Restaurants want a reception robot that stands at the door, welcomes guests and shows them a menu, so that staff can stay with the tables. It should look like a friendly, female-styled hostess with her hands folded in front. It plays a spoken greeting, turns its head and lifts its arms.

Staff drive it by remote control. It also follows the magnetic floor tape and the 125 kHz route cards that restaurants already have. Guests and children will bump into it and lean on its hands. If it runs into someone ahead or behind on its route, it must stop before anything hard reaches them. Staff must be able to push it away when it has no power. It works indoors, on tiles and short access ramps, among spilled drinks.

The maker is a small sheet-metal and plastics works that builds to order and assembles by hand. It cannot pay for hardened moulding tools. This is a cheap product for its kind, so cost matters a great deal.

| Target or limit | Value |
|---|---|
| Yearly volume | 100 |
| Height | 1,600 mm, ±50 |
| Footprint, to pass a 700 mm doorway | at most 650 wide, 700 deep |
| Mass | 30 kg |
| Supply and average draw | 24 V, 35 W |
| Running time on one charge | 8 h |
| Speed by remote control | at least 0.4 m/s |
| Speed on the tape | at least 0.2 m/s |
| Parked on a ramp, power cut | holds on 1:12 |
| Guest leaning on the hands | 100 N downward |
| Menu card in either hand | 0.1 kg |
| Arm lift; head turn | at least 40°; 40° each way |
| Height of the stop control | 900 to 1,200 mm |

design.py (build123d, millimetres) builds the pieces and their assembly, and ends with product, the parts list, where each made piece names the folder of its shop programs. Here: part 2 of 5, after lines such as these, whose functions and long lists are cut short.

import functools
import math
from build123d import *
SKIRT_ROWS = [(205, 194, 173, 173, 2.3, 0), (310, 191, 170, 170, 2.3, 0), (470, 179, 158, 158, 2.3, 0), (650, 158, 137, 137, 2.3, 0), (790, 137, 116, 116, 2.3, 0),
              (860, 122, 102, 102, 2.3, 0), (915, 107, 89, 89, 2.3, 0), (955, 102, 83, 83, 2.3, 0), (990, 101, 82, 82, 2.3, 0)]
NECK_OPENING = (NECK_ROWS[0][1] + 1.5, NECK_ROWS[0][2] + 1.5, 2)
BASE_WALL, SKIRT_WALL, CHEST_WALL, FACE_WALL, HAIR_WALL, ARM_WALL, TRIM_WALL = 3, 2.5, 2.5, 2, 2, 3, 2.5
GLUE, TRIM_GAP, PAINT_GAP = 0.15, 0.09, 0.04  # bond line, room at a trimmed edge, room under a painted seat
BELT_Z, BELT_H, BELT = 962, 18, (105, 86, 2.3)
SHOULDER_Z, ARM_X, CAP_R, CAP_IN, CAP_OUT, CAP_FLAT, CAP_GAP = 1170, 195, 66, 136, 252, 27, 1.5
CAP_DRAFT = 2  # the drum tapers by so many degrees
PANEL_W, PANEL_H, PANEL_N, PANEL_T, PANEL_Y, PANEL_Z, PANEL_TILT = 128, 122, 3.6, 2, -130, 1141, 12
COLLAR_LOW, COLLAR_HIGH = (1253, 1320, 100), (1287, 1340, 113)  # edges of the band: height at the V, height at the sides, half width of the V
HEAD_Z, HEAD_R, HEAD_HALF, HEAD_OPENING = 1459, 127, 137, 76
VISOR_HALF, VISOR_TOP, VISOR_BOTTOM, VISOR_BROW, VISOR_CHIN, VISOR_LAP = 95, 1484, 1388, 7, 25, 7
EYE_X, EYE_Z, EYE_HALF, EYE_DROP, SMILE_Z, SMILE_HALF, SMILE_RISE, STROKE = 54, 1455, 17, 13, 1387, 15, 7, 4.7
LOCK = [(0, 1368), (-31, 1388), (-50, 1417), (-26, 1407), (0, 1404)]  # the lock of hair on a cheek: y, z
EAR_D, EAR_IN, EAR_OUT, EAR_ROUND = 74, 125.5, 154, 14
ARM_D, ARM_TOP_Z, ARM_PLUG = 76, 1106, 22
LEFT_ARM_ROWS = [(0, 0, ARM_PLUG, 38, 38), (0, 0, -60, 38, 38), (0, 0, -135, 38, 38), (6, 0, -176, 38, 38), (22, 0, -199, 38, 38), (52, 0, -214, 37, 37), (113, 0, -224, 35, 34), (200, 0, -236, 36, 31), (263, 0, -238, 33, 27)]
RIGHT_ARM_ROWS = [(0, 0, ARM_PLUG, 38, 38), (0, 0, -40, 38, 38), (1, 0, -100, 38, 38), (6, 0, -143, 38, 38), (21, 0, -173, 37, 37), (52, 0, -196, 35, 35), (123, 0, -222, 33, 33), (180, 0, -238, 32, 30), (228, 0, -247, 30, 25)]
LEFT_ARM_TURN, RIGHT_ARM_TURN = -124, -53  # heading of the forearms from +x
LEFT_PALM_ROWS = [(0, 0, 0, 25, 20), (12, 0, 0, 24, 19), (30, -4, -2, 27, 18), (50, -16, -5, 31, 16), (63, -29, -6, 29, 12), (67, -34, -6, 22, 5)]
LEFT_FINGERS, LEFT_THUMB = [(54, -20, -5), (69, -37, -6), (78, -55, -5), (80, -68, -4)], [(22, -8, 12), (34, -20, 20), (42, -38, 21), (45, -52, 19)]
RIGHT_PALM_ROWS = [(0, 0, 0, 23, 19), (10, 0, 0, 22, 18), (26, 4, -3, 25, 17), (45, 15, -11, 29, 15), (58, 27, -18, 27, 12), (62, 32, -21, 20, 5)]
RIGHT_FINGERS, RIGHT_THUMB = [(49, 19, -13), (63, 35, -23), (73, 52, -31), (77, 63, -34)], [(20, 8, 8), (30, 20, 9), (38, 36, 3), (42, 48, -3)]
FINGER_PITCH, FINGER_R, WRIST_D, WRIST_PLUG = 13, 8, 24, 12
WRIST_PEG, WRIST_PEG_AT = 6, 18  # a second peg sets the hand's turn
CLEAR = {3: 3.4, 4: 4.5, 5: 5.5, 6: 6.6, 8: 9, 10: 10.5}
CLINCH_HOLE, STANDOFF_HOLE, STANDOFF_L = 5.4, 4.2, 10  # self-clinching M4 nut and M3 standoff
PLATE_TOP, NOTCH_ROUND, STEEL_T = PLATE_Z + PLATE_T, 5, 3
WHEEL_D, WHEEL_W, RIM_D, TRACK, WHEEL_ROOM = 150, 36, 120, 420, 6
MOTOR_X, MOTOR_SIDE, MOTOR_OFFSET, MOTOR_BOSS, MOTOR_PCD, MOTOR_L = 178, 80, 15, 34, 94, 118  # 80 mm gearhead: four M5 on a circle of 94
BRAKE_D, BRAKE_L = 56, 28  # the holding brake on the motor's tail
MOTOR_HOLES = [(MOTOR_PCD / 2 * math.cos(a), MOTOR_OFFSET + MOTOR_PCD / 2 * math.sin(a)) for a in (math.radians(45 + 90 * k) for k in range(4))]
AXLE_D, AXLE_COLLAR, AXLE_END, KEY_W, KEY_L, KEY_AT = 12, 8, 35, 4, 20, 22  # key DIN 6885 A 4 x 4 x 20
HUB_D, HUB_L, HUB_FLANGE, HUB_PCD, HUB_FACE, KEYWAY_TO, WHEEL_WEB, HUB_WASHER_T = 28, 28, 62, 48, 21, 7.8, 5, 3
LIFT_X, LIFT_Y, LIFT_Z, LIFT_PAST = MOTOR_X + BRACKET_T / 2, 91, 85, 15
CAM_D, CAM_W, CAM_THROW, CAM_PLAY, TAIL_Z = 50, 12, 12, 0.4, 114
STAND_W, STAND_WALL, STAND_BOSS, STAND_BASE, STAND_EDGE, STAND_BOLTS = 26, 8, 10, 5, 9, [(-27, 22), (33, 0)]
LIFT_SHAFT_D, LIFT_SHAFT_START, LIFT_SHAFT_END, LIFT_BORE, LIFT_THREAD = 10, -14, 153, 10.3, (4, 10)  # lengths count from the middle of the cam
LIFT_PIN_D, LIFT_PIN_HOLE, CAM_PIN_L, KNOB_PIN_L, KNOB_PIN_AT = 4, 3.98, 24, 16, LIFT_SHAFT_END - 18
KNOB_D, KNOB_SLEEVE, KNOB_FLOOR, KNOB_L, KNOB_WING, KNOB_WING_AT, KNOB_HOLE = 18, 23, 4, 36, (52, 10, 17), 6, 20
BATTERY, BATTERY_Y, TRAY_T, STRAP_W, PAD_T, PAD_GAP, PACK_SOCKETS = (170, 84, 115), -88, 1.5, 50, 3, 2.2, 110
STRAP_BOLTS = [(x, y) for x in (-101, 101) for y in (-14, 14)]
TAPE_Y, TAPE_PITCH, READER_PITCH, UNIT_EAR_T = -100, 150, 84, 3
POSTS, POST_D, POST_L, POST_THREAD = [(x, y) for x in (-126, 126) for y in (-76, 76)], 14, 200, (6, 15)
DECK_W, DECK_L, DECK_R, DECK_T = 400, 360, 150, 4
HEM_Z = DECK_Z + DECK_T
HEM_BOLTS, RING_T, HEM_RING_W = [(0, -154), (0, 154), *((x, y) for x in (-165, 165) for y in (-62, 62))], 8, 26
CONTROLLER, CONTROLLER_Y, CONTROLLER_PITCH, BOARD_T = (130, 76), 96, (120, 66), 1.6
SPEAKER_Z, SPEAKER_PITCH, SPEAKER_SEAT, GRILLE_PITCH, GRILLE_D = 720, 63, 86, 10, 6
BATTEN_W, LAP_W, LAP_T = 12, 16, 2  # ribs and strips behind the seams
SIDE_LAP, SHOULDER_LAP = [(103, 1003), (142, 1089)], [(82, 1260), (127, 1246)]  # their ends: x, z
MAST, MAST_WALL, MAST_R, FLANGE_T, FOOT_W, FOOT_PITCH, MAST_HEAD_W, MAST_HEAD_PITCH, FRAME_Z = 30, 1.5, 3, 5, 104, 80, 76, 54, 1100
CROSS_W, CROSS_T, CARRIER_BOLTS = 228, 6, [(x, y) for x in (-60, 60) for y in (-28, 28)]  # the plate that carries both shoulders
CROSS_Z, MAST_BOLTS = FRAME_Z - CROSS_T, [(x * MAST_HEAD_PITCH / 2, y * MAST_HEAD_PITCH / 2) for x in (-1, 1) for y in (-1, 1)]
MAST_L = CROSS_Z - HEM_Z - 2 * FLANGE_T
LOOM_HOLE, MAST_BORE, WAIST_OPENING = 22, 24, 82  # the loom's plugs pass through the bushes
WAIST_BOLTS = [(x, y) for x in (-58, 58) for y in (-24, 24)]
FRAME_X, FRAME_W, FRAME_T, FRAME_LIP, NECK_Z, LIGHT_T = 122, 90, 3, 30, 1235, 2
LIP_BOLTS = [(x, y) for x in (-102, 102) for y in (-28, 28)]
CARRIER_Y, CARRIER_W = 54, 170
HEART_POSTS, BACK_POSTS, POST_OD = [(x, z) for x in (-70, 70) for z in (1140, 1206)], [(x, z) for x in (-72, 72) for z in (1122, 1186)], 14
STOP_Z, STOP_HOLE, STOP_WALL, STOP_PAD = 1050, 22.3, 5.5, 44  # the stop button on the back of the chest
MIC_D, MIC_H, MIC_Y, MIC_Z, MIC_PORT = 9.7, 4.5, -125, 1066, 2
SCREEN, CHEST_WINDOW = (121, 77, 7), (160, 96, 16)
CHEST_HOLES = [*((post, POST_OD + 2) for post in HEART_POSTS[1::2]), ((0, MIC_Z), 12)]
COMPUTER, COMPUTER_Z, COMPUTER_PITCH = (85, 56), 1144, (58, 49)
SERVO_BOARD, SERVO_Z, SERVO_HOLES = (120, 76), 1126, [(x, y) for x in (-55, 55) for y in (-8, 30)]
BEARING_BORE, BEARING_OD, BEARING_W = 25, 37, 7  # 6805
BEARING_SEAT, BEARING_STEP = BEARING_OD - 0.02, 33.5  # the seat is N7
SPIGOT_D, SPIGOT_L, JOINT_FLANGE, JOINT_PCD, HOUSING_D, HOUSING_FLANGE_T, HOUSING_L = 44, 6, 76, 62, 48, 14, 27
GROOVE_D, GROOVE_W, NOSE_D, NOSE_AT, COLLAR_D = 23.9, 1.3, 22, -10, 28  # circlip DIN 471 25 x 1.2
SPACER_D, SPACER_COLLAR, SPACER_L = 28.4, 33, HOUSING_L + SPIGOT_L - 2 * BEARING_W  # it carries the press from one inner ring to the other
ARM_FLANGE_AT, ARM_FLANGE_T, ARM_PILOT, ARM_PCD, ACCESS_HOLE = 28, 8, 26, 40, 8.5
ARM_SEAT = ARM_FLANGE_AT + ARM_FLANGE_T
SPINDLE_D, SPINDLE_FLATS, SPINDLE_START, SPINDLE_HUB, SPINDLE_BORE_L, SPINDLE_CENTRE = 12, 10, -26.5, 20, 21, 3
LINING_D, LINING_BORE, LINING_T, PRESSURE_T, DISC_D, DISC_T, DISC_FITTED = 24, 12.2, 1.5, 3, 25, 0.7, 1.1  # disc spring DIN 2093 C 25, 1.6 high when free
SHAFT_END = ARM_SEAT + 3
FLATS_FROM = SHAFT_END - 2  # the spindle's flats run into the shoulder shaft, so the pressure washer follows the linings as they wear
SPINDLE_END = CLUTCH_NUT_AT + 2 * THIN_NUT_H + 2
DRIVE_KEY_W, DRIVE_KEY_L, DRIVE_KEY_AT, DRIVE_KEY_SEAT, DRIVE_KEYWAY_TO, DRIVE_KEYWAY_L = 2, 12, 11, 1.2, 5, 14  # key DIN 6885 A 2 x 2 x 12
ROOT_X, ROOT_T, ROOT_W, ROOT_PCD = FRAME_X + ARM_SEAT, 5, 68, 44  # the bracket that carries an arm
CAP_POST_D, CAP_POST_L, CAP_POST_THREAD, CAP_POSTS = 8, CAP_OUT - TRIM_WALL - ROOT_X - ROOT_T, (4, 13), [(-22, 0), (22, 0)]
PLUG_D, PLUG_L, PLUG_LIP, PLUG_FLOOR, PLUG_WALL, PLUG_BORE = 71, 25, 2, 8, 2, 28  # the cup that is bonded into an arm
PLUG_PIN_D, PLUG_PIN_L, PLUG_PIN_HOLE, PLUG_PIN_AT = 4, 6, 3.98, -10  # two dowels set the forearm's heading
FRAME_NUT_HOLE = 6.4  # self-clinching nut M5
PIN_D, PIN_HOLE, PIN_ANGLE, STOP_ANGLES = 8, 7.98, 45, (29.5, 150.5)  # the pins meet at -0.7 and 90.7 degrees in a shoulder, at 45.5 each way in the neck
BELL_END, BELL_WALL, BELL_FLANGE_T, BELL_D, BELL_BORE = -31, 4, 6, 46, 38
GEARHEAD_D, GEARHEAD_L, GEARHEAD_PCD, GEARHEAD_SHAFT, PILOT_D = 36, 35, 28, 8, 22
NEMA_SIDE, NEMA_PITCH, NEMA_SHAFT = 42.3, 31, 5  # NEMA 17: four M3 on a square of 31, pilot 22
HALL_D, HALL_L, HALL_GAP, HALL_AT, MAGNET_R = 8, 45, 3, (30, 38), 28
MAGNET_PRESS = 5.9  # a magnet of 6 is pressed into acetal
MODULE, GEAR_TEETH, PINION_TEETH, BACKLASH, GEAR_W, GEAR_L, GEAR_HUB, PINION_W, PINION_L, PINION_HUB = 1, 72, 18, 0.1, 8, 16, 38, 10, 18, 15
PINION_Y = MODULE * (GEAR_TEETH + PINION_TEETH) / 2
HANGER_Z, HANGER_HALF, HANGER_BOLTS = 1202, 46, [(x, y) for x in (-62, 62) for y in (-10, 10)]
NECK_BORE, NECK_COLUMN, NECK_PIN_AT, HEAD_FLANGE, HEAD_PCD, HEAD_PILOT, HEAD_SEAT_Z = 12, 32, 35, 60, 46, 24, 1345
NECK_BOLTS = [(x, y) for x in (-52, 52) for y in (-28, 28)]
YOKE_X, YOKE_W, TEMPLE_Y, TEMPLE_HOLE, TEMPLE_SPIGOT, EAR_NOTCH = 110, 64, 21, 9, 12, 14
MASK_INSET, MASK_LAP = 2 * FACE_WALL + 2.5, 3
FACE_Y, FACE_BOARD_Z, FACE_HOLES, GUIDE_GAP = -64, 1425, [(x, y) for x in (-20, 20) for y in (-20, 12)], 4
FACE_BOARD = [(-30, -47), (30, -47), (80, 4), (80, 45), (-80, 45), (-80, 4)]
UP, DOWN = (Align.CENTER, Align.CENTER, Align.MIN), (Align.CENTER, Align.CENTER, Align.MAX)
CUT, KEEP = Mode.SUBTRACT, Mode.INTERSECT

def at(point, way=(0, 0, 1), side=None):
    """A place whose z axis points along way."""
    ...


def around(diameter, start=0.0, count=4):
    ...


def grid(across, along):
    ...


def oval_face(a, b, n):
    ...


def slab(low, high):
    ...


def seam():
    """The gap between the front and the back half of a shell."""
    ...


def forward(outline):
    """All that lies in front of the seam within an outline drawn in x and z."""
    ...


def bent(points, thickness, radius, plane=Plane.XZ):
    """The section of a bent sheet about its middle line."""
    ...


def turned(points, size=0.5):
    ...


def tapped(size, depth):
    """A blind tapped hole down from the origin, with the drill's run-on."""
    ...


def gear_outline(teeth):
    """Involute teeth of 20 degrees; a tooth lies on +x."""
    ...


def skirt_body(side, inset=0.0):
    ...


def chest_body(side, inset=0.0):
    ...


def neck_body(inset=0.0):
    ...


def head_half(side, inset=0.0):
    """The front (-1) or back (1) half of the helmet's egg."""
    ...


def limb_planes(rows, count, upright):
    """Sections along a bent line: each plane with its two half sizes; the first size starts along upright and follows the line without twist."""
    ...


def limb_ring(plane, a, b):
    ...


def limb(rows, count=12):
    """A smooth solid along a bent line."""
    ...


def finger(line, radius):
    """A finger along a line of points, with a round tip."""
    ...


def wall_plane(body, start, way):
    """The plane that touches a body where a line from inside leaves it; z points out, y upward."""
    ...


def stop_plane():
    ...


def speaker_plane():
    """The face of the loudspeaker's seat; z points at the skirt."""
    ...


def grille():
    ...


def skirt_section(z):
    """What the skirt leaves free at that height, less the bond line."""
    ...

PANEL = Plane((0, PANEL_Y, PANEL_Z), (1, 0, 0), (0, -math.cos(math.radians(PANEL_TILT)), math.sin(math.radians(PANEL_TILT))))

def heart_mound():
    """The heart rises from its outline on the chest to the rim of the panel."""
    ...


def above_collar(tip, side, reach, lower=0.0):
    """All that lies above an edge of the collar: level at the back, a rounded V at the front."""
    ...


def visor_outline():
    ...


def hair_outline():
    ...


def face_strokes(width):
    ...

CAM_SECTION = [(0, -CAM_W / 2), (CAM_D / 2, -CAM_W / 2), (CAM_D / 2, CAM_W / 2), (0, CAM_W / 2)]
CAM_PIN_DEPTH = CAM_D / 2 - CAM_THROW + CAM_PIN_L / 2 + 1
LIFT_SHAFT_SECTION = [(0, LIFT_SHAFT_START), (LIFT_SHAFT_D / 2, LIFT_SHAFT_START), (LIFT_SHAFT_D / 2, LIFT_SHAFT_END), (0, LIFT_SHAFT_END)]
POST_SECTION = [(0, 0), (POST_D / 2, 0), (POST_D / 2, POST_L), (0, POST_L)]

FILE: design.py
def make_lift_stand():
    """Two cheeks carry the shaft; the wall between them stops the cam at both ends of its turn. Its origin lies on the chassis plate, under the shaft."""
    axis, past = LIFT_Z - PLATE_TOP, math.radians(LIFT_PAST)
    stop, half = CAM_D / 2 + CAM_THROW * math.sin(past), STAND_W / 2
    back, top = stop + STAND_WALL, axis + CAM_THROW + 4
    with BuildPart() as stand:
        with BuildSketch(Plane.XZ) as side:
            Polygon((-back, 0), (STAND_BOSS, 0), (STAND_BOSS, axis + STAND_BOSS), (-2 * STAND_BOSS, axis + STAND_BOSS), (-stop, top), (-back, top), align=None)
            fillet(side.vertices().group_by(Axis.X)[-1].sort_by(Axis.Y)[-1], STAND_BOSS)
        extrude(amount=half, both=True)
        with Locations((-stop, 0, 2 * STAND_BASE)):
            Box(CAM_D, CAM_W + 2 * CAM_PLAY, top, align=(Align.MIN, Align.CENTER, Align.MIN), mode=CUT)
        with BuildSketch() as base:
            with Locations((-back, -half)):
                Rectangle(back + STAND_BOLTS[1][0] + STAND_EDGE, half + STAND_BOLTS[0][1] + STAND_EDGE, align=Align.MIN)
            fillet(base.vertices().sort_by_distance((-back, -half))[1:], STAND_EDGE)
            with Locations(*STAND_BOLTS):
                Circle(CLEAR[5] / 2, mode=CUT)
        extrude(amount=STAND_BASE)
        with Locations(at((0, 0, axis), (0, 1, 0))):
            Cylinder(LIFT_BORE / 2, 2 * half, mode=CUT)
            with Locations((0, 0, half)):
                Cone(LIFT_BORE / 2, LIFT_BORE / 2 + 0.5, 0.5, align=DOWN, mode=CUT)
    return stand.part


def make_lift_cam():
    """A disc with its bore off centre, pinned to the shaft."""
    with BuildPart() as cam:
        revolve(turned(CAM_SECTION), Axis.Z)
        with Locations((-CAM_THROW, 0)):
            Cylinder(LIFT_SHAFT_D / 2, CAM_W, mode=CUT)
        with Locations(radial(180, CAM_D / 2 - CAM_PIN_DEPTH, 0)):
            Cylinder(LIFT_PIN_D / 2, CAM_D, align=UP, mode=CUT)
            Cone(0, LIFT_PIN_D / 2, 0.3 * LIFT_PIN_D, align=DOWN, mode=CUT)
    return cam.part


def make_lift_shaft():
    with BuildPart() as shaft:
        revolve(turned(LIFT_SHAFT_SECTION), Axis.Z)
        with Locations(radial(0, 0, 0), radial(0, 0, KNOB_PIN_AT)):
            Cylinder(LIFT_PIN_HOLE / 2, 2 * LIFT_SHAFT_D, mode=CUT)
        add(Pos(0, 0, LIFT_SHAFT_END) * tapped(*LIFT_THREAD), mode=CUT)
    return shaft.part


def make_lift_knob():
    """Its sleeve reaches through the cover and takes the shaft's cross pin in a slot; the long wing points where the wheels are, down or up. Its origin is on the shaft's end."""
    with BuildPart() as knob:
        with BuildSketch(Plane.XY.offset(KNOB_L)):
            Circle(KNOB_D / 2)
            with Locations((KNOB_WING_AT, 0)):
                SlotOverall(*KNOB_WING[:2])
        extrude(amount=-KNOB_WING[2])
        chamfer(knob.edges().group_by(Axis.Z)[-1], 1)
        revolve(turned([(LIFT_BORE / 2, -KNOB_SLEEVE), (KNOB_D / 2, -KNOB_SLEEVE), (KNOB_D / 2, KNOB_L - 2), (CLEAR[4] / 2, KNOB_L - 2), (CLEAR[4] / 2, 0), (LIFT_BORE / 2, 0)]), Axis.Z)
        with Locations((0, 0, KNOB_FLOOR)):
            Cylinder(ACCESS_HOLE / 2, KNOB_L, align=UP, mode=CUT)
        with Locations((0, 0, KNOB_PIN_AT - LIFT_SHAFT_END + LIFT_PIN_D)):
            Box(KNOB_D, LIFT_PIN_D + 0.2, KNOB_SLEEVE, align=DOWN, mode=CUT)
    return knob.part


def make_deck_post():
    with BuildPart() as post:
        revolve(turned(POST_SECTION), Axis.Z)
        add([Rot(180, 0, 0) * tapped(*POST_THREAD), Pos(0, 0, POST_L) * tapped(*POST_THREAD)], mode=CUT)
    return post.part


def make_battery_tray():
    t, y = TRAY_T, BATTERY[1] / 2 + 0.6 + TRAY_T / 2
    with BuildPart() as tray:
        extrude(bent([(-y, 24), (-y, t / 2), (y, t / 2), (y, 24)], t, t, Plane.YZ), STRAP_BOLTS[-1][0] + 9, both=True)
        with BuildSketch():
            RectangleRounded(TAPE_PITCH + 10, BATTERY[1] - 36, 10)  # it clears the tape sensor's studs
            with Locations(*STRAP_BOLTS):
                Circle(CLEAR[5] / 2)
        extrude(amount=t, mode=CUT)
    return tray.part


def make_battery_strap():
    t, x, top, end = TRAY_T, BATTERY[0] / 2 + 0.5 + TRAY_T / 2, BATTERY[2] + PAD_GAP + TRAY_T / 2, STRAP_BOLTS[-1][0] + 9
    with BuildPart() as strap:
        extrude(bent([(-end, t / 2), (-x, t / 2), (-x, top), (x, top), (x, t / 2), (end, t / 2)], t, t), STRAP_W / 2, both=True)
        with Locations(*STRAP_BOLTS):
            Cylinder(CLEAR[5] / 2, 10, mode=CUT)
    return strap.part


def make_battery_pad():
    with BuildPart() as pad:
        with BuildSketch():
            RectangleRounded(BATTERY[0] - 30, STRAP_W - 6, 5)
        extrude(amount=PAD_T)
    return pad.part


def make_deck():
    with BuildPart() as deck:
        with BuildSketch():
            RectangleRounded(DECK_W, DECK_L, DECK_R)
            for centres, size in (([(-56, -108), (56, -108)], (76, 56)), ([(-122, 0), (122, 0)], (56, 76)), ([(0, CONTROLLER_Y)], (96, 44))):
                with Locations(*centres):  # windows that lighten the deck and let air rise
                    RectangleRounded(*size, 14, mode=CUT)
            for centres, size in (([(0, 0)], LOOM_HOLE), (POSTS, CLEAR[6]), (HEM_BOLTS, CLEAR[5]), (grid(FOOT_PITCH, FOOT_PITCH), CLEAR[8]),
                                  ([(x, CONTROLLER_Y + y) for x, y in grid(*CONTROLLER_PITCH)], STANDOFF_HOLE)):
                with Locations(*centres):
                    Circle(size / 2, mode=CUT)
        extrude(amount=DECK_T)
    return deck.part


def bare_board(outline, holes):
    with BuildPart() as board:
        with BuildSketch() as shape:
            Polygon(*outline, align=None)
            fillet(shape.vertices(), 3)
            with Locations(*holes):
                Circle(1.6, mode=CUT)
        extrude(amount=BOARD_T)
    return board.part


def corners(width, length):
    return [(-width / 2, -length / 2), (width / 2, -length / 2), (width / 2, length / 2), (-width / 2, length / 2)]


def make_controller_board():
    return bare_board(corners(*CONTROLLER), grid(*CONTROLLER_PITCH))


def make_servo_board():
    return bare_board(corners(*SERVO_BOARD), SERVO_HOLES)


def make_face_board():
    return bare_board(FACE_BOARD, FACE_HOLES)


# ================================================================ Mast
def make_mast():
    with BuildPart() as mast:
        with BuildSketch():
            RectangleRounded(MAST, MAST, MAST_R)
            RectangleRounded(MAST - 2 * MAST_WALL, MAST - 2 * MAST_WALL, MAST_R - MAST_WALL, mode=CUT)
        extrude(amount=MAST_L)
    return mast.part


def mast_flange(width, pitch, hole):
    with BuildPart() as flange:
        with BuildSketch():
            RectangleRounded(width, width, 10)
            Circle(MAST_BORE / 2, mode=CUT)
            with GridLocations(pitch, pitch, 2, 2):
                Circle(hole / 2, mode=CUT)
        extrude(amount=FLANGE_T)
    return flange.part


def make_mast_foot():
    return mast_flange(FOOT_W, FOOT_PITCH, CLEAR[8])


def make_mast_head():
    return mast_flange(MAST_HEAD_W, MAST_HEAD_PITCH, 6)


def make_cross_plate():
    with BuildPart() as plate:
        with BuildSketch():
            RectangleRounded(CROSS_W, MAST_HEAD_W, 8)
            for centres, size in (([(0, 0)], MAST_BORE), (MAST_BOLTS, CLEAR[6]), (LIP_BOLTS, CLEAR[5]), (CARRIER_BOLTS, 4)):
                with Locations(*centres):
                    Circle(size / 2, mode=CUT)
        extrude(amount=CROSS_T)
    return plate.part


def make_waist_plate():
    with BuildPart() as plate:
        with BuildSketch():
            RectangleRounded(134, 66, 9)
            RectangleRounded(MAST + 0.3, MAST + 0.3, MAST_R, mode=CUT)
            with Locations(*WAIST_BOLTS):
                Circle(2.5, mode=CUT)
            with GridLocations(72, 0, 2, 1):
                RectangleRounded(26, 46, 8, mode=CUT)
        extrude(amount=FLANGE_T)
    return plate.part


# ================================================================ Skirt and belt
def skirt_half(side):
    with BuildPart() as shell:
        add(skirt_body(side))
        add(skirt_body(side, SKIRT_WALL), mode=CUT)
        add(slab(HEM_Z + TRIM_GAP, BELT_Z - TRIM_GAP), mode=KEEP)
        add(seam(), mode=CUT)
        if side > 0:
            with Locations(speaker_plane()), Locations(*grille()):  # loudspeaker holes
                Cylinder(GRILLE_D / 2, 30, align=UP, mode=CUT)
    return shell.part


def make_skirt_front():
    return skirt_half(-1)


def make_skirt_back():
    return skirt_half(1)


def make_hem_ring():
    with BuildPart() as hem:
        extrude(skirt_section(HEM_Z + RING_T), RING_T)
        extrude(oval_face(SKIRT_ROWS[0][1] - HEM_RING_W - 4, SKIRT_ROWS[0][2] - HEM_RING_W - 4, SKIRT_ROWS[0][4]), RING_T, mode=CUT)
        with Locations(*HEM_BOLTS):
            Cylinder(3, 3 * RING_T, mode=CUT)  # heat-set inserts M5
    return hem.part


def make_waist_ring():
    with BuildPart() as waist:
        extrude(skirt_section(BELT_Z), RING_T)
        with BuildSketch():
            RectangleRounded(WAIST_OPENING, WAIST_OPENING, 8)
            with Locations(*WAIST_BOLTS):
                Circle(CLEAR[6] / 2)
        extrude(amount=RING_T, mode=CUT)
    return waist.part


def make_skirt_batten():
    """A rib behind a seam of the skirt, from ring to ring; both halves are bonded to its edge."""
    beyond = Solid.make_box(400, 200, BELT_Z - HEM_Z - 2 * (RING_T + GLUE), Plane((0, RING_T / 2, HEM_Z + RING_T + GLUE)))
    outline = (skirt_body(1, SKIRT_WALL + PAINT_GAP) & beyond).faces().sort_by(Axis.Y)[0]
    with BuildPart() as batten:
        extrude(outline - outline.translate((-BATTEN_W, 0, 0)), RING_T, dir=(0, -1, 0))
    return batten.part


def make_speaker_seat():
    with BuildPart() as seat:
        with BuildSketch():
            RectangleRounded(SPEAKER_SEAT, SPEAKER_SEAT, 10)
            Circle(35, mode=CUT)
        extrude(amount=20)
        add(speaker_plane().location.inverse() * skirt_body(1, SKIRT_WALL + GLUE), mode=KEEP)
        with GridLocations(SPEAKER_PITCH, SPEAKER_PITCH, 2, 2):
            Cylinder(1.15, 40, mode=CUT)  # pilots for 2.9 tapping screws
    return seat.part


def make_belt():
    a, b, n = BELT
    with BuildPart() as belt:
        extrude(oval_face(a, b, n), BELT_H)
        extrude(oval_face(a - 7.5, b - 7, n), BELT_H + 5)  # the chest closes round this lip
        extrude(Pos(0, 0, 3) * oval_face(a - 10, b - 9.5, n), BELT_H + 5, mode=CUT)
        with BuildSketch():
            RectangleRounded(WAIST_OPENING, WAIST_OPENING, 8)
            with Locations(*WAIST_BOLTS):
                Circle(CLEAR[5] / 2)
        extrude(amount=3, mode=CUT)
    return belt.part


# ================================================================ Chest
def chest_half(side):
    with BuildPart() as shell:
        add(chest_body(side))
        add(chest_body(side, CHEST_WALL), mode=CUT)
        add(slab(0, BELT_Z + BELT_H + GLUE), mode=CUT)
        add(seam(), mode=CUT)
        with Locations(at((0, 0, SHOULDER_Z), (1, 0, 0))):
            Cylinder(CAP_R + CAP_GAP, 2 * CAP_OUT, mode=CUT)
        extrude(Pos(0, 0, NECK_Z - 10) * oval_face(*NECK_OPENING), 60, mode=CUT)
        with BuildSketch(Plane.XZ):
            if side < 0:
                with Locations((0, PANEL_Z + 3)):
                    RectangleRounded(*CHEST_WINDOW)
                for centre, size in CHEST_HOLES:  # under the heart
                    with Locations(centre):
                        Circle(size / 2)
            else:
                with Locations(*BACK_POSTS):
                    Circle(TEMPLE_HOLE / 2)
        extrude(amount=-side * 150, mode=CUT)
        if side > 0:
            with Locations(stop_plane()):
                Cylinder(STOP_HOLE / 2, 20, mode=CUT)
    return shell.part


def make_chest_front():
    return chest_half(-1)


def make_chest_back():
    return chest_half(1)


def lap(body, wall, region):
    """A strip behind a seam, within a region drawn in x and z. It is bonded into the front half, and the back half slides over it."""
    with BuildPart() as strip:
        extrude(Plane.XZ * region, LAP_W / 2, dir=(0, 1, 0))
        add(body(1, wall + GLUE), mode=KEEP)
        add(body(1, wall + GLUE + LAP_T), mode=CUT)
        mirror(about=Plane.XZ)
    return strip.part


def field(start, end, width=40):
    """A band from one point to another, with square ends."""
    a, b = Vector(start), Vector(end)
    aside = (b - a).cross(Vector(0, 0, 1)).normalized() * width / 2
    return Face(Wire.make_polygon([a - aside, a + aside, b + aside, b - aside]))


def make_side_lap():
    return lap(chest_body, CHEST_WALL, field(*SIDE_LAP))


def make_shoulder_lap():
    return lap(chest_body, CHEST_WALL, field(*SHOULDER_LAP))


def make_heart():
    """Its origin is the middle of the panel's face."""
    own, deep = PANEL.location.inverse(), PANEL_T + SCREEN[2] + GLUE
    with BuildPart() as heart:
        add(own * (heart_mound() - chest_body(-1, -GLUE - PAINT_GAP)))
        with BuildSketch(Plane.XY.offset(-PANEL_T)):  # the screen's tub and its posts
            RectangleRounded(SCREEN[0] + 6, SCREEN[1] + 6, 3)
        extrude(amount=-SCREEN[2] - 4)
        posts = [own * at((x, -CARRIER_Y - PAINT_GAP, z), (0, -1, 0)) for x, z in HEART_POSTS]
        for post, (x, z) in zip(posts, HEART_POSTS):
            with Locations(post):
                Cylinder(POST_OD / 2, 4 - CARRIER_Y - wall_plane(chest_body(-1), (x, -1, z), (0, -1, 0)).origin.Y, align=UP)
        extrude(oval_face(PANEL_W / 2 + 0.3, PANEL_H / 2 + 0.3, PANEL_N), -PANEL_T, mode=CUT)
        with BuildSketch():
            RectangleRounded(SCREEN[0] + 0.6, SCREEN[1] + 0.6, 5)
        extrude(amount=-deep, mode=CUT)
        Box(50, 24, 20, align=DOWN, mode=CUT)  # for the screen's lead
        with Locations(*posts):
            Cylinder(2.5, 22, mode=CUT)  # heat-set inserts M4
        with Locations(own * at((0, MIC_Y - GLUE, MIC_Z), (0, -1, 0))):  # the microphone's pocket and port
            Cylinder(MIC_D / 2 + 0.25, 40, align=DOWN, mode=CUT)
            Cylinder(MIC_PORT / 2, 40, mode=CUT)
    return heart.part


def make_back_frame():
    (x, low), (_, high) = BACK_POSTS[-2:]
    with BuildPart() as frame:
        with BuildSketch(Plane.XZ.offset(-CARRIER_Y)):
            with Locations((0, (low + high) / 2)):
                RectangleRounded(2 * x + 24, high - low + 24, 12)
                RectangleRounded(2 * x - 20, high - low - 8, 8, mode=CUT)
            with Locations((0, (low + STOP_Z - STOP_PAD / 2) / 2)):  # a tongue backs the stop button
                RectangleRounded(STOP_PAD, low - STOP_Z + STOP_PAD / 2, 10)
        extrude(amount=-60)
        add(chest_body(1, CHEST_WALL + 3.5), mode=CUT)
        posts = [at((x, CARRIER_Y, z), (0, 1, 0)) for x, z in BACK_POSTS]
        with Locations(*posts):
            Cylinder(POST_OD / 2, 60, align=UP)
        add(chest_body(1, CHEST_WALL + GLUE), mode=KEEP)
        with Locations(*posts):
            Cylinder(CLEAR[4] / 2, 20, mode=CUT)
            with Locations((0, 0, 4)):
                Cylinder(TEMPLE_HOLE / 2, 60, align=UP, mode=CUT)
        with Locations(stop_plane().offset(-STOP_WALL)):
            Cylinder(STOP_HOLE / 2 + 0.2, 20, mode=CUT)
            Cylinder(STOP_PAD / 2 - 5, 10, align=DOWN, mode=CUT)
    return frame.part


def make_shoulder_frame():
    t, x, top = FRAME_T, FRAME_X - FRAME_T / 2, NECK_Z - DECK_T - FRAME_Z - FRAME_T / 2
    with BuildPart() as frame:
        extrude(bent([(FRAME_LIP - FRAME_X, top), (-x, top), (-x, t / 2), (x, t / 2), (x, top), (FRAME_X - FRAME_LIP, top)], t, 4), FRAME_W / 2, both=True)
        with BuildSketch(Plane.YZ):
            with Locations((0, SHOULDER_Z - FRAME_Z)):
                Circle(SPIGOT_D / 2 + 0.1)
                with Locations(*around(JOINT_PCD)):
                    Circle(CLEAR[4] / 2)
                with Locations(HALL_AT):
                    Circle(HALL_D / 2 + 0.2)
        extrude(amount=FRAME_X, both=True, mode=CUT)
        with BuildSketch():
            Circle(MAST_BORE / 2)
            with Locations(*CARRIER_BOLTS):
                Circle(CLEAR[4] / 2)
            with Locations(*MAST_BOLTS):
                Circle(CLEAR[6] / 2)
            with Locations(*LIP_BOLTS):
                Circle(FRAME_NUT_HOLE / 2)
        extrude(amount=t, mode=CUT)
        with Locations(*((x, y, top) for x, y in LIP_BOLTS)):
            Cylinder(CLINCH_HOLE / 2, 2 * t, mode=CUT)
    return frame.part


def make_board_carrier():
    t, y, floor = LIGHT_T, CARRIER_Y - LIGHT_T / 2, FRAME_Z + FRAME_T
    with BuildPart() as carrier:
        extrude(bent([(-y, HEART_POSTS[-1][1] + 10 - floor), (-y, t / 2), (y, t / 2), (y, BACK_POSTS[-1][1] + 11 - floor)], t, t, Plane.YZ), CARRIER_W / 2, both=True)
        with BuildSketch():
            Circle(LOOM_HOLE / 2)
            with Locations(*CARRIER_BOLTS):
                Circle(CLEAR[4] / 2)
            with Locations(*MAST_BOLTS):  # round the heads of the mast's screws
                Circle(6)
        extrude(amount=t, mode=CUT)
        front = [(HEART_POSTS, CLEAR[4]), ([(x, COMPUTER_Z + z) for x, z in grid(*COMPUTER_PITCH)], STANDOFF_HOLE)]
        back = [(BACK_POSTS, CLINCH_HOLE), ([(x, SERVO_Z + z) for x, z in SERVO_HOLES], STANDOFF_HOLE), (HEART_POSTS[::2], 12)]  # the last pass the driver for the heart's screws
        for side, holes in ((-1, front), (1, back)):
            for centres, size in holes:
                with Locations(*(at((x, side * y, z - floor), (0, 1, 0)) for x, z in centres)):
                    Cylinder(size / 2, 2 * t, mode=CUT)
        with BuildSketch(Plane.XZ):  # room for the neck motor and the cables
            with Locations((0, 102)):
                RectangleRounded(96, 90, 8)
        extrude(amount=-CARRIER_Y, mode=CUT)
        with BuildSketch(Plane.XZ):
            with Locations((0, 122)):
                RectangleRounded(112, 90, 8)
        extrude(amount=CARRIER_Y, mode=CUT)
    return carrier.part


# ================================================================ Shoulder and neck joints
HOUSING_SECTION = [(BEARING_SEAT / 2, -SPIGOT_L), (SPIGOT_D / 2 - 0.02, -SPIGOT_L), (SPIGOT_D / 2 - 0.02, 0), (JOINT_FLANGE / 2, 0), (JOINT_FLANGE / 2, HOUSING_FLANGE_T), (HOUSING_D / 2, HOUSING_FLANGE_T),
                   (HOUSING_D / 2, HOUSING_L), (BEARING_SEAT / 2, HOUSING_L), (BEARING_SEAT / 2, HOUSING_L - BEARING_W), (BEARING_STEP / 2, HOUSING_L - BEARING_W), (BEARING_STEP / 2, BEARING_W - SPIGOT_L), (BEARING_SEAT / 2, BEARING_W - SPIGOT_L)]
JOURNAL = [(BEARING_BORE / 2, NOSE_AT), (BEARING_BORE / 2, HOUSING_L), (COLLAR_D / 2, HOUSING_L)]
SHOULDER_SHAFT_SECTION = [(SPINDLE_D / 2, NOSE_AT), *JOURNAL, (COLLAR_D / 2, ARM_FLANGE_AT), (JOINT_FLANGE / 2, ARM_FLANGE_AT), (JOINT_FLANGE / 2, ARM_SEAT),
                          (ARM_PILOT / 2 - 0.15, ARM_SEAT), (ARM_PILOT / 2 - 0.15, SHAFT_END), (SPINDLE_D / 2, SHAFT_END)]
SPINDLE_SECTION = [(0, SPINDLE_START), (SPINDLE_HUB / 2, SPINDLE_START), (SPINDLE_HUB / 2, SPINDLE_START + 4), (LINING_D / 2, SPINDLE_START + 4), (LINING_D / 2, NOSE_AT - LINING_T),
                   (SPINDLE_D / 2 - 0.03, NOSE_AT - LINING_T), (SPINDLE_D / 2 - 0.03, SPINDLE_END), (0, SPINDLE_END)]
SPACER_SECTION = [(BEARING_BORE / 2 + 0.2, 0), (SPACER_D / 2, 0), (SPACER_D / 2, 4), (SPACER_COLLAR / 2, 4), (SPACER_COLLAR / 2, SPACER_L - 4), (SPACER_D / 2, SPACER_L - 4), (SPACER_D / 2, SPACER_L), (BEARING_BORE / 2 + 0.2, SPACER_L)]
CAP_POST_SECTION, TOMMY_HOLE = [(0, 0), (CAP_POST_D / 2, 0), (CAP_POST_D / 2, CAP_POST_L), (0, CAP_POST_L)], 3
HEAD_SEAT = HEAD_SEAT_Z - NECK_Z
NECK_SHAFT_SECTION = [(NECK_BORE / 2, NOSE_AT - GEAR_L), (NOSE_D / 2 - 0.02, NOSE_AT - GEAR_L), (NOSE_D / 2 - 0.02, NOSE_AT), *JOURNAL, (COLLAR_D / 2, HOUSING_L + 2), (NECK_COLUMN / 2, HOUSING_L + 2), (NECK_COLUMN / 2, HEAD_SEAT - 7),
                      (HEAD_FLANGE / 2, HEAD_SEAT - 7), (HEAD_FLANGE / 2, HEAD_SEAT), (HEAD_PILOT / 2 - 0.1, HEAD_SEAT), (HEAD_PILOT / 2 - 0.1, HEAD_SEAT + 2.5), (NECK_BORE / 2, HEAD_SEAT + 2.5)]

BELL_SECTION = [(PILOT_D / 2 + 0.05, BELL_END), (BELL_D / 2, BELL_END), (BELL_D / 2, -FRAME_T - BELL_FLANGE_T), (JOINT_FLANGE / 2, -FRAME_T - BELL_FLANGE_T), (JOINT_FLANGE / 2, -FRAME_T), (SPIGOT_D / 2, -FRAME_T),
                (SPIGOT_D / 2, -SPIGOT_L - 0.5), (BELL_BORE / 2, -SPIGOT_L - 0.5), (BELL_BORE / 2, BELL_END + BELL_WALL), (PILOT_D / 2 + 0.05, BELL_END + BELL_WALL)]
GEAR_SECTION = [(NOSE_D / 2, 0), (MODULE * (GEAR_TEETH + 2) / 2, 0), (MODULE * (GEAR_TEETH + 2) / 2, GEAR_W), (GEAR_HUB / 2, GEAR_W), (GEAR_HUB / 2, GEAR_L), (NOSE_D / 2, GEAR_L)]
PINION_SECTION = [(NEMA_SHAFT / 2, 0), (MODULE * (PINION_TEETH + 2) / 2, 0), (MODULE * (PINION_TEETH + 2) / 2, PINION_W), (PINION_HUB / 2, PINION_W), (PINION_HUB / 2, PINION_L), (NEMA_SHAFT / 2, PINION_L)]
GEAR_SCREW_AT, PINION_SCREW_AT, GEAR_DIMPLE, NECK_PIN_DEPTH, MAGNET_DEPTH = 12, 14, 0.5, 8.5, 5
NECK_PIN_ANGLE = sum(STOP_ANGLES) / 2


def radial(angle, radius, z):
    """A place on a round piece whose z axis points outward."""
    way = Vector(math.cos(math.radians(angle)), math.sin(math.radians(angle)), 0)
    return at(way * radius + Vector(0, 0, z), way, (0, 0, 1))


def circlip_groove():
    with BuildPart() as groove:
        with Locations((0, 0, -SPIGOT_L)):
            Cylinder(BEARING_BORE, GROOVE_W, align=DOWN)
            Cylinder(GROOVE_D / 2, GROOVE_W, align=DOWN, mode=CUT)
    return groove.part


def make_bearing_housing():
    with BuildPart() as housing:
        revolve(turned(HOUSING_SECTION), Axis.Z)
        with Locations(*around(JOINT_PCD)):
            Cylinder(CLEAR[4] / 2, HOUSING_FLANGE_T, align=UP, mode=CUT)
        with Locations(*(around(JOINT_PCD, angle)[0] for angle in STOP_ANGLES)):
            Cylinder(PIN_HOLE / 2, HOUSING_FLANGE_T, align=UP, mode=CUT)
    return housing.part


def make_bearing_spacer():
    with BuildPart() as spacer:
        revolve(turned(SPACER_SECTION, 0.3), Axis.Z)
    return spacer.part


def make_shoulder_shaft():
    with BuildPart() as shaft:
        revolve(turned(SHOULDER_SHAFT_SECTION), Axis.Z)
        add(circlip_groove(), mode=CUT)
        with Locations((0, 0, ARM_FLANGE_AT)):
            with Locations(*around(ARM_PCD, 45)):
                Cylinder(2.5, ARM_FLANGE_T, align=UP, mode=CUT)
            with Locations(*around(JOINT_PCD)):  # the housing's screws and their driver pass through these
                Cylinder(ACCESS_HOLE / 2, ARM_FLANGE_T, align=UP, mode=CUT)
            with Locations(around(JOINT_PCD, PIN_ANGLE)[0]):
                Cylinder(PIN_HOLE / 2, ARM_FLANGE_T, align=UP, mode=CUT)
    return shaft.part


def make_clutch_spindle():
    with BuildPart() as spindle:
        revolve(turned(SPINDLE_SECTION), Axis.Z)
        with Locations((0, 0, SPINDLE_START)):
            Cylinder(GEARHEAD_SHAFT / 2, SPINDLE_BORE_L, align=UP, mode=CUT)
            Cone(GEARHEAD_SHAFT / 2 + 0.5, GEARHEAD_SHAFT / 2, 0.5, align=UP, mode=CUT)
            Box(DRIVE_KEYWAY_TO, DRIVE_KEY_W, DRIVE_KEYWAY_L, align=(Align.MIN, Align.CENTER, Align.MIN), mode=CUT)  # keyway DIN 6885
        with Locations((0, 0, FLATS_FROM)), GridLocations(0, SPINDLE_FLATS + 2, 1, 2):
            Box(SPINDLE_D, 2, SPINDLE_END - FLATS_FROM, align=UP, mode=CUT)
        with Locations((0, 0, SPINDLE_END)):  # centre hole in the threaded end
            Cone(0, SPINDLE_CENTRE / 2, SPINDLE_CENTRE / 2, align=DOWN, mode=CUT)
    return spindle.part


def make_pressure_washer():
    """One lies on each side of the disc springs. They turn with the spindle's flats, so slip cannot work the nuts loose."""
    with BuildPart() as washer:
        Cylinder(DISC_D / 2, PRESSURE_T, align=UP)
        with BuildSketch():
            Circle(LINING_BORE / 2)
            Rectangle(DISC_D, SPINDLE_FLATS + 0.2, mode=KEEP)
        extrude(amount=PRESSURE_T, mode=CUT)
    return washer.part


def make_motor_bell():
    with BuildPart() as bell:
        revolve(turned(BELL_SECTION), Axis.Z)
        with Locations(*around(JOINT_PCD)):
            Cylinder(2, 20, align=DOWN, mode=CUT)
        with Locations((0, 0, BELL_END)), Locations(*around(GEARHEAD_PCD, 45)):
            Cylinder(CLEAR[3] / 2, BELL_WALL, align=UP, mode=CUT)
    return bell.part


def make_neck_shaft():
    with BuildPart() as shaft:
        revolve(turned(NECK_SHAFT_SECTION), Axis.Z)
        add(circlip_groove(), mode=CUT)
        with Locations((0, 0, HEAD_SEAT)), Locations(*around(HEAD_PCD, 45)):
            Cylinder(2, 7, align=DOWN, mode=CUT)
        with Locations(radial(NECK_PIN_ANGLE, 0, NECK_PIN_AT)):
            Cylinder(PIN_HOLE / 2, NECK_COLUMN, align=UP, mode=CUT)
        with Locations(radial(0, NOSE_D / 2 - GEAR_DIMPLE, NOSE_AT - GEAR_L + GEAR_SCREW_AT)):  # the gear's set screw sits in this spot
            Cylinder(CLEAR[4] / 2, 5, align=UP, mode=CUT)
            Cone(0, CLEAR[4] / 2, 0.3 * CLEAR[4], align=DOWN, mode=CUT)
    return shaft.part


def make_neck_gear():
    with BuildPart() as gear:
        revolve(turned(GEAR_SECTION), Axis.Z)
        extrude(gear_outline(GEAR_TEETH), GEAR_L, dir=(0, 0, 1), mode=KEEP)
        with Locations(radial(0, 0, GEAR_SCREW_AT)):
            Cylinder(2, GEAR_HUB, align=UP, mode=CUT)
        with Locations((0, -MAGNET_R, GEAR_W)):  # open upward, so that the magnet cannot drop out
            Cylinder(MAGNET_PRESS / 2, MAGNET_DEPTH, align=DOWN, mode=CUT)
    return gear.part


def make_neck_pinion():
    with BuildPart() as pinion:
        revolve(turned(PINION_SECTION), Axis.Z)
        extrude(gear_outline(PINION_TEETH), PINION_L, dir=(0, 0, 1), mode=KEEP)
        with Locations(radial(0, 0, PINION_SCREW_AT)):
            Cylinder(1.5, PINION_HUB, align=UP, mode=CUT)
    return pinion.part


def make_neck_plate():
    with BuildPart() as plate:
        with BuildSketch():
            RectangleRounded(2 * FRAME_X - 8, FRAME_W, 12)
            Circle(SPIGOT_D / 2 + 0.1, mode=CUT)
            with Locations(*around(JOINT_PCD)):
                Circle(CLINCH_HOLE / 2, mode=CUT)
            with Locations(*LIP_BOLTS):
                Circle(CLEAR[4] / 2, mode=CUT)
            with Locations(*HANGER_BOLTS, *NECK_BOLTS):
                Circle(2, mode=CUT)
        extrude(amount=DECK_T)
    return plate.part


def make_motor_hanger():
    t, x, top = LIGHT_T, HANGER_HALF + LIGHT_T / 2, NECK_Z - DECK_T - HANGER_Z - LIGHT_T / 2
    with BuildPart() as hanger:
        extrude(bent([(-72, top), (-x, top), (-x, t / 2), (x, t / 2), (x, top), (72, top)], t, t), 20, both=True)
        with BuildSketch():
            with Locations((0, 13)):
                RectangleRounded(56, 112, 8)
        extrude(amount=t)
        with BuildSketch():
            Circle(LOOM_HOLE / 2)
            with Locations((0, PINION_Y)):
                Circle(PILOT_D / 2 + 0.1)
                with GridLocations(NEMA_PITCH, NEMA_PITCH, 2, 2):
                    Circle(CLEAR[3] / 2)
            with Locations((0, -MAGNET_R)):
                Circle(HALL_D / 2 + 0.2)
            with Locations(*HANGER_BOLTS):
                Circle(CLEAR[4] / 2)
        extrude(amount=40, mode=CUT)
    return hanger.part


# ================================================================ Arms
def cap_radius(x):
    return CAP_R - (x - CAP_IN) * math.tan(math.radians(CAP_DRAFT))


def cap_body(inset=0.0):
    """The drum of a shoulder cap; x points outward along the shoulder's axis."""
    waist, taper = ARM_X + 10, math.tan(math.radians(CAP_DRAFT))
    with BuildPart() as drum:
        with BuildSketch():
            with BuildLine():
                Polyline((CAP_OUT - inset, CAP_FLAT), (CAP_OUT - inset, 0), (CAP_IN, 0), (CAP_IN, CAP_R - inset), (waist, cap_radius(waist) - inset))
                Spline((waist, cap_radius(waist) - inset), (CAP_OUT - 13 - 0.6 * inset, CAP_R - 13 - 0.8 * inset), (CAP_OUT - inset, CAP_FLAT), tangents=[(1, -taper), (0, -1)])
            make_face()
        revolve(axis=Axis.X)
    return drum.part


def cap_notch():
    """The way for the arm in a cap's underside."""
    with BuildSketch() as notch:
        with Locations((ARM_X - ARM_D / 2, 0)):
            SlotCenterToCenter(ARM_D, ARM_D + 2)
    return notch.sketch


def make_shoulder_cap():
    with BuildPart() as cap:
        add(cap_body())
        add(cap_body(TRIM_WALL), mode=CUT)
        extrude(cap_notch(), -CAP_R, mode=CUT)
        with Locations(Plane.YZ.offset(CAP_OUT)), Locations(*CAP_POSTS):
            Cylinder(CLEAR[4] / 2, 4 * TRIM_WALL, mode=CUT)
    return cap.part


def make_cap_post():
    with BuildPart() as post:
        revolve(turned(CAP_POST_SECTION), Axis.Z)
        add([Rot(180, 0, 0) * tapped(*CAP_POST_THREAD), Pos(0, 0, CAP_POST_L) * tapped(*CAP_POST_THREAD)], mode=CUT)
        with Locations(radial(0, 0, CAP_POST_L / 2)):  # for the bar that tightens it
            Cylinder(TOMMY_HOLE / 2, 2 * CAP_POST_D, mode=CUT)
    return post.part


def make_arm_bracket():
    """About the shoulder's axis, x outward: a disc that centres the cap, and a tongue for the arm."""
    t, tongue, radius = ROOT_T, ARM_TOP_Z + ARM_PLUG + PLUG_LIP - SHOULDER_Z, cap_radius(ROOT_X + ROOT_T) - TRIM_WALL - 0.3
    with BuildPart() as bracket:
        extrude(bent([(ROOT_X + t / 2, CAP_R), (ROOT_X + t / 2, tongue + t / 2), (ARM_X + ROOT_W / 2, tongue + t / 2)], t, 1.5 * t), CAP_R, both=True)
        with BuildSketch(Plane.YZ):
            Circle(radius)
            with Locations((-CAP_R, tongue + 15), (CAP_R, tongue + 15)):
                RectangleRounded(2 * CAP_R - ROOT_W, 40, 4, align=(Align.CENTER, Align.MAX), mode=CUT)
            Circle(ARM_PILOT / 2, mode=CUT)
        extrude(amount=CAP_OUT, mode=KEEP)
        fillet(bracket.edges().filter_by(Axis.Z).group_by(Axis.X)[-1], 24)
        with Locations(Plane.YZ.offset(ROOT_X)):
            with Locations(*around(ARM_PCD, 45)):
                Cylinder(CLEAR[5] / 2, t, align=UP, mode=CUT)
            with Locations(around(JOINT_PCD, PIN_ANGLE)[0]):  # the swing pin clocks the bracket
                Cylinder(PIN_D / 2 + 0.05, t, align=UP, mode=CUT)
            with Locations(*CAP_POSTS):
                Cylinder(2, t, align=UP, mode=CUT)
        with Locations((ARM_X, 0, tongue)), Locations(*around(ROOT_PCD, 45)):
            Cylinder(CLEAR[5] / 2, t, align=UP, mode=CUT)
    return bracket.part


def arm_body(rows, inset=0.0):
    """An arm's solid form, its sides and ends moved inward by inset."""
    sections = limb_planes(rows, 26, (1, 0, 0))
    planes = [sections[0][0].offset(inset), *(plane for plane, _, _ in sections[1:-1]), sections[-1][0].offset(-inset)]
    path = Edge.make_spline([plane.origin for plane in planes], [planes[0].z_dir, planes[-1].z_dir])
    return Solid.sweep_multi([limb_ring(plane, a - inset, b - inset) for plane, (_, a, b) in zip(planes[::2], sections[::2])], path)


def wrist(rows):
    """The end of an arm: x along the forearm, z upward."""
    plane = limb_planes(rows, 26, (1, 0, 0))[-1][0]
    return at(plane.origin, plane.x_dir, plane.z_dir)


PLUG_R = PLUG_D / 2 - 0.1
PLUG_SECTION = [(PLUG_R - PLUG_WALL, -PLUG_L), (PLUG_R, -PLUG_L), (PLUG_R, 0), (ARM_D / 2 - 0.5, 0), (ARM_D / 2 - 0.5, PLUG_LIP), (PLUG_BORE / 2, PLUG_LIP), (PLUG_BORE / 2, PLUG_LIP - PLUG_FLOOR),
                (PLUG_R - PLUG_WALL, PLUG_LIP - PLUG_FLOOR)]


def plug_pins(turn):
    """The outer ends of the two dowels in an arm that is turned so far; they lie along the shoulder's axis."""
    return [radial(angle - turn, ARM_D / 2 - 0.2, PLUG_PIN_AT) for angle in (0, 180)]


def wrist_holes(rows):
    return [(wrist(rows) * Pos(0, 0, z) * Rot(0, 90, 0), size) for z, size in ((0, WRIST_D), (WRIST_PEG_AT, WRIST_PEG))]


def make_arm_plug():
    """Its origin is in the arm's upper end."""
    with BuildPart() as cup:
        revolve(turned(PLUG_SECTION), Axis.Z)
        with Locations(*around(ROOT_PCD, 45)):
            Cylinder(2.5, 2 * PLUG_FLOOR, mode=CUT)
        with Locations(*plug_pins(0)):
            Cylinder(PLUG_PIN_HOLE / 2, PLUG_PIN_L, align=DOWN, mode=CUT)
    return cup.part


def arm(rows, turn):
    """Its origin is where it leaves the cap."""
    with BuildPart() as shell:
        add(arm_body(rows))
        add(arm_body(rows, ARM_WALL), mode=CUT)
        for place, size in wrist_holes(rows):
            with Locations(place):
                Cylinder(size / 2, 20, mode=CUT)
        with Locations((0, 0, ARM_PLUG)):
            Cylinder(PLUG_D / 2, 2 * (PLUG_L + 1), mode=CUT)
            with Locations(*plug_pins(turn)):
                Cylinder(PLUG_PIN_D / 2 + 0.05, 2 * PLUG_PIN_L, mode=CUT)
    return shell.part


def make_left_arm():
    return arm(LEFT_ARM_ROWS, LEFT_ARM_TURN)


def make_right_arm():
    return arm(RIGHT_ARM_ROWS, RIGHT_ARM_TURN)


def hand(palm, fingers, thumb):
    """Its origin is the middle of the wrist."""
    with BuildPart() as solid:
        add(limb([(-6, *palm[0][1:]), *palm[1:]]))
        for k, short in ((-1.5, 0.55), (-0.5, 0.9), (0.5, 1), (1.5, 0.75)):
            tip = Vector(fingers[-2]) + (Vector(fingers[-1]) - Vector(fingers[-2])) * short
            add(finger([(x, y, z + k * FINGER_PITCH * (1 - 0.07 * j)) for j, (x, y, z) in enumerate([*fingers[:-1], tuple(tip)])], FINGER_R))
        add(finger(thumb, FINGER_R + 1))
        split(bisect_by=Plane.YZ)
        with Locations(Plane.YZ):
            Cylinder(WRIST_D / 2 - GLUE, WRIST_PLUG, align=DOWN)
            with Locations((0, WRIST_PEG_AT)):
                Cylinder(WRIST_PEG / 2 - GLUE, WRIST_PLUG, align=DOWN)
        chamfer(solid.edges().group_by(Axis.X)[0], 1)
    return solid.part


def make_left_hand():
    return hand(LEFT_PALM_ROWS, LEFT_FINGERS, LEFT_THUMB)


def make_right_hand():
    return hand(RIGHT_PALM_ROWS, RIGHT_FINGERS, RIGHT_THUMB)


# ================================================================ Neck and head
THROAT = [(43, NECK_Z), (43, 1296), (32, 1308), (32, 1336)]  # inside of the sleeve that hides the neck joint: radius, height


def make_neck():
    with BuildPart() as neck:
        add(neck_body())
        add(neck_body(TRIM_WALL) & slab(NECK_Z + 3, HEAD_Z), mode=CUT)
        add(slab(0, NECK_Z), mode=CUT)
        add(above_collar(*COLLAR_LOW), mode=CUT)
        revolve(turned([(0, NECK_Z), *((r + TRIM_WALL, z) for r, z in THROAT), (0, THROAT[-1][1])], 0), Axis.Z)
        revolve(turned([(0, NECK_Z), *THROAT, (0, THROAT[-1][1])], 0), Axis.Z, mode=CUT)
        with Locations(*((x, y, NECK_Z) for x, y in NECK_BOLTS + HANGER_BOLTS)):
            Cylinder(CLEAR[4] / 2, 8, mode=CUT)
    return neck.part


def make_collar():
    with BuildPart() as collar:
        add(neck_body(-3) & above_collar(*COLLAR_LOW))
        add(neck_body(TRIM_WALL + GLUE) & above_collar(*COLLAR_LOW, 5))  # lip inside the neck
        add(neck_body(2 * TRIM_WALL), mode=CUT)
        add(above_collar(*COLLAR_HIGH), mode=CUT)
    return collar.part


def helmet_half(side, outside):
    with BuildPart() as shell:
        add(head_half(side, outside))
        add(head_half(side, FACE_WALL), mode=CUT)
        add(seam(), mode=CUT)
        with Locations((0, 0, HEAD_Z)):
            Cylinder(HEAD_OPENING / 2, HEAD_HALF + 10, align=DOWN, mode=CUT)
        with BuildSketch(Plane.YZ):  # under the ears
            with Locations((0, HEAD_Z)):
                Circle(EAR_NOTCH / 2)
            with Locations((side * TEMPLE_Y, HEAD_Z)):
                Circle(TEMPLE_SPIGOT / 2)
        extrude(amount=EAR_OUT, both=True, mode=CUT)
        if side < 0:
            add(forward(visor_outline()), mode=CUT)
    return shell.part


def make_helmet_front():
    return helmet_half(-1, 0)


def make_helmet_back():
    return helmet_half(1, -HAIR_WALL - GLUE)


def make_fringe():
    with BuildPart() as fringe:
        add(head_half(-1, -HAIR_WALL - GLUE))
        add(head_half(-1, -GLUE), mode=CUT)
        add(forward(hair_outline()), mode=KEEP)
        add(seam(), mode=CUT)
    return fringe.part


def hair_lock(side):
    """The hair runs out in a point on the cheek."""
    with BuildPart() as lock:
        with BuildSketch(Plane.YZ) as outline:
            with BuildLine():
                ThreePointArc(*LOCK[:3])
                ThreePointArc(*LOCK[2:])
                Line(LOCK[-1], LOCK[0])
            make_face()
            fillet(outline.vertices().sort_by(Axis.X)[0], 1)
        extrude(amount=EAR_OUT, dir=(side, 0, 0))
        add(head_half(-1, -HAIR_WALL - GLUE), mode=KEEP)
        add(head_half(-1, -GLUE), mode=CUT)
        add(seam(), mode=CUT)
    return lock.part


def make_left_lock():
    return hair_lock(1)


def make_right_lock():
    return hair_lock(-1)


def make_helmet_lap():
    return lap(head_half, FACE_WALL, field((0, HEAD_Z + 30), (0, HEAD_Z + HEAD_HALF), 2 * EAR_OUT))


def face_shell(inset, overlap):
    """A piece of the helmet's egg that lies behind the opening for the visor and overlaps it."""
    with BuildPart() as shell:
        add(head_half(-1, inset))
        add(head_half(-1, inset + FACE_WALL), mode=CUT)
        with BuildSketch(Plane.XZ):
            with Locations((0, VISOR_TOP + VISOR_BROW + overlap)):
                Rectangle(2 * (VISOR_HALF + overlap), VISOR_TOP + VISOR_BROW - VISOR_BOTTOM + VISOR_CHIN + 2 * overlap, align=(Align.CENTER, Align.MAX))
        extrude(amount=HEAD_R, mode=KEEP)
    return shell.part


def make_visor():
    return face_shell(FACE_WALL + GLUE, VISOR_LAP)


def make_face_mask():
    """It sits on the light guide's ribs, clear of the visor, and hides all but the eyes and the smile."""
    with BuildPart() as mask:
        add(face_shell(MASK_INSET, MASK_LAP))
        add([forward(stroke) for stroke in face_strokes(STROKE + 2 * GLUE)], mode=CUT)
    return mask.part


GUIDE_Y = FACE_Y - (STANDOFF_L - LIGHT_T) - BOARD_T


def make_light_guide():
    """Three translucent ribs lead the light of the face board through the mask."""
    with BuildPart() as guide:
        for stroke in face_strokes(STROKE):
            add(forward(stroke) & head_half(-1, MASK_INSET))
        split(bisect_by=Plane.XZ.offset(-GUIDE_Y + GUIDE_GAP))
        with BuildSketch(Plane.XZ.offset(-GUIDE_Y + GUIDE_GAP)):
            with Locations((0, FACE_BOARD_Z)):
                Polygon((-24, -44), (24, -44), (76, 10), (76, 35), (30, 35), (30, 19), (-30, 19), (-30, 35), (-76, 35), (-76, 10), align=None)
        extrude(amount=2)
        with Locations(*(at((x, GUIDE_Y, FACE_BOARD_Z + z), (0, -1, 0)) for x, z in FACE_HOLES)):
            Cylinder(3.5, GUIDE_GAP, align=UP)
            Cylinder(CLEAR[3] / 2, 20, mode=CUT)
    return guide.part


def make_temple_block():
    """Its spigot sits in the helmet's hole."""
    seat = at((YOKE_X, TEMPLE_Y, HEAD_Z), (1, 0, 0), (0, 1, 0))
    with BuildPart() as block:
        with Locations(seat):
            Box(24, 28, 20, align=UP)
        add(head_half(1, FACE_WALL + GLUE), mode=KEEP)
        add(Solid.make_cylinder(TEMPLE_SPIGOT / 2 - GLUE, 20, Plane(seat)) & head_half(1, 0.3))
        with Locations(seat):
            Cylinder(CLEAR[4] / 2, 20, align=UP, mode=CUT)
            with Locations((0, 0, 4)):
                Cylinder(TEMPLE_HOLE / 2, 20, align=UP, mode=CUT)
    return block.part


def make_ear():
    """Its origin is on the yoke's side; it screws onto a stud."""
    rim, crown = EAR_IN - YOKE_X, EAR_OUT - YOKE_X
    with BuildPart() as ear:
        for wall, mode in ((0, Mode.ADD), (TRIM_WALL, CUT)):
            with BuildSketch(Plane.XZ) as section:
                with Locations((0, rim)):
                    Rectangle(EAR_D / 2 - wall, crown - rim - wall, align=Align.MIN)
                fillet(section.vertices().group_by(Axis.Y)[-1].sort_by(Axis.X)[-1], EAR_ROUND - wall)
            revolve(axis=Axis.Z, mode=mode)
        Cylinder(EAR_NOTCH / 2 - 1, crown - 1, align=UP)
        Cylinder(3, crown - TRIM_WALL, align=UP, mode=CUT)  # heat-set insert M5
    return ear.part


def make_head_yoke():
    t, x, ear = FRAME_T, YOKE_X - FRAME_T / 2, HEAD_Z - HEAD_SEAT_Z
    with BuildPart() as yoke:
        extrude(bent([(-x, ear + 16), (-x, ear - 30), (-42, t / 2), (42, t / 2), (x, ear - 30), (x, ear + 16)], t, 4), YOKE_W / 2, both=True)
        with BuildSketch():
            Circle(HEAD_PILOT / 2)
            with Locations(*around(HEAD_PCD, 45)):
                Circle(CLEAR[4] / 2)
        extrude(amount=t, mode=CUT)
        with BuildSketch(Plane.YZ):
            with Locations((0, ear)):
                Circle(2.5)
            with Locations((-TEMPLE_Y, ear), (TEMPLE_Y, ear)):
                Circle(CLINCH_HOLE / 2)
        extrude(amount=YOKE_X, both=True, mode=CUT)
    return yoke.part


def make_face_bracket():
    t, floor = LIGHT_T, HEAD_SEAT_Z + FRAME_T
    with BuildPart() as bracket:
        extrude(bent([(26, t / 2), (-34, t / 2), (FACE_Y + t / 2, 36), (FACE_Y + t / 2, 98)], t, t, Plane.YZ), 28, both=True)
        with BuildSketch():
            Circle(HEAD_PILOT / 2)
            with Locations(*around(HEAD_PCD, 45)):
                Circle(CLEAR[4] / 2)
        extrude(amount=t, mode=CUT)
        with Locations(*(at((x, FACE_Y, FACE_BOARD_Z + z - floor), (0, 1, 0)) for x, z in FACE_HOLES)):
            Cylinder(STANDOFF_HOLE / 2, 3 * t, mode=CUT)
    return bracket.part


# ================================================================ Bought units
def make_wheel_motor():
    """Brushless motor with a spur gearhead and a spring-applied brake; the origin is on the output shaft, in the mounting face."""
    with BuildPart() as motor:
        with Locations((0, MOTOR_OFFSET)):
            Box(MOTOR_SIDE, MOTOR_SIDE, 62, align=DOWN)
            fillet(motor.edges().filter_by(Axis.Z), 6)
            Cylinder(35, MOTOR_L, align=DOWN)
            Cylinder(BRAKE_D / 2, MOTOR_L + BRAKE_L, align=DOWN)
            with Locations((0, 0, -62)), PolarLocations(36, 20):
                Box(6, 2.5, MOTOR_L - 70, align=DOWN)
            with Locations((0, 41, 14 - MOTOR_L)):
                Box(18, 14, 16)
        Cylinder(MOTOR_BOSS / 2, 3, align=UP)
        with Locations((0, 0, 3)):
            Cylinder(7.53, 33, align=DOWN, mode=CUT)
        with Locations(*MOTOR_HOLES):
            Cylinder(2.5, 12, align=DOWN, mode=CUT)
    return motor.part


def make_wheel_motor_shaft():
    with BuildPart() as shaft:
        revolve(turned([(0, -30), (7.5, -30), (7.5, AXLE_COLLAR), (AXLE_D / 2 - 0.01, AXLE_COLLAR), (AXLE_D / 2 - 0.01, AXLE_END), (0, AXLE_END)], 0.3), Axis.Z)
        with BuildSketch(Plane((AXLE_D / 2 - 2.5, 0, KEY_AT), (0, 0, 1), (1, 0, 0))):
            SlotOverall(KEY_L, KEY_W)
        extrude(amount=5, mode=CUT)
        with Locations((0, 0, AXLE_END)):
            Cylinder(2.5, 13, align=DOWN, mode=CUT)
    return shaft.part


def make_key(width, length):
    with BuildPart() as key:
        with BuildSketch():
            SlotOverall(length, width)
        extrude(amount=width)
    return key.part


def make_wheel_centre():
    rim, w, web = RIM_D / 2, WHEEL_W / 2, MOTOR_X + AXLE_COLLAR + HUB_FACE - TRACK / 2
    with BuildPart() as centre:
        revolve(turned([(HUB_D / 2, web), (rim - 4, web), (rim - 4, -w), (rim, -w), (rim, w), (rim - 4, w), (rim - 4, web + WHEEL_WEB), (HUB_D / 2, web + WHEEL_WEB)]), Axis.Z)
        with Locations(*around(HUB_PCD, 45)):
            Cylinder(CLEAR[5] / 2, WHEEL_W, mode=CUT)
        with PolarLocations(43, 8):
            Cylinder(9.5, WHEEL_W, mode=CUT)
    return centre.part
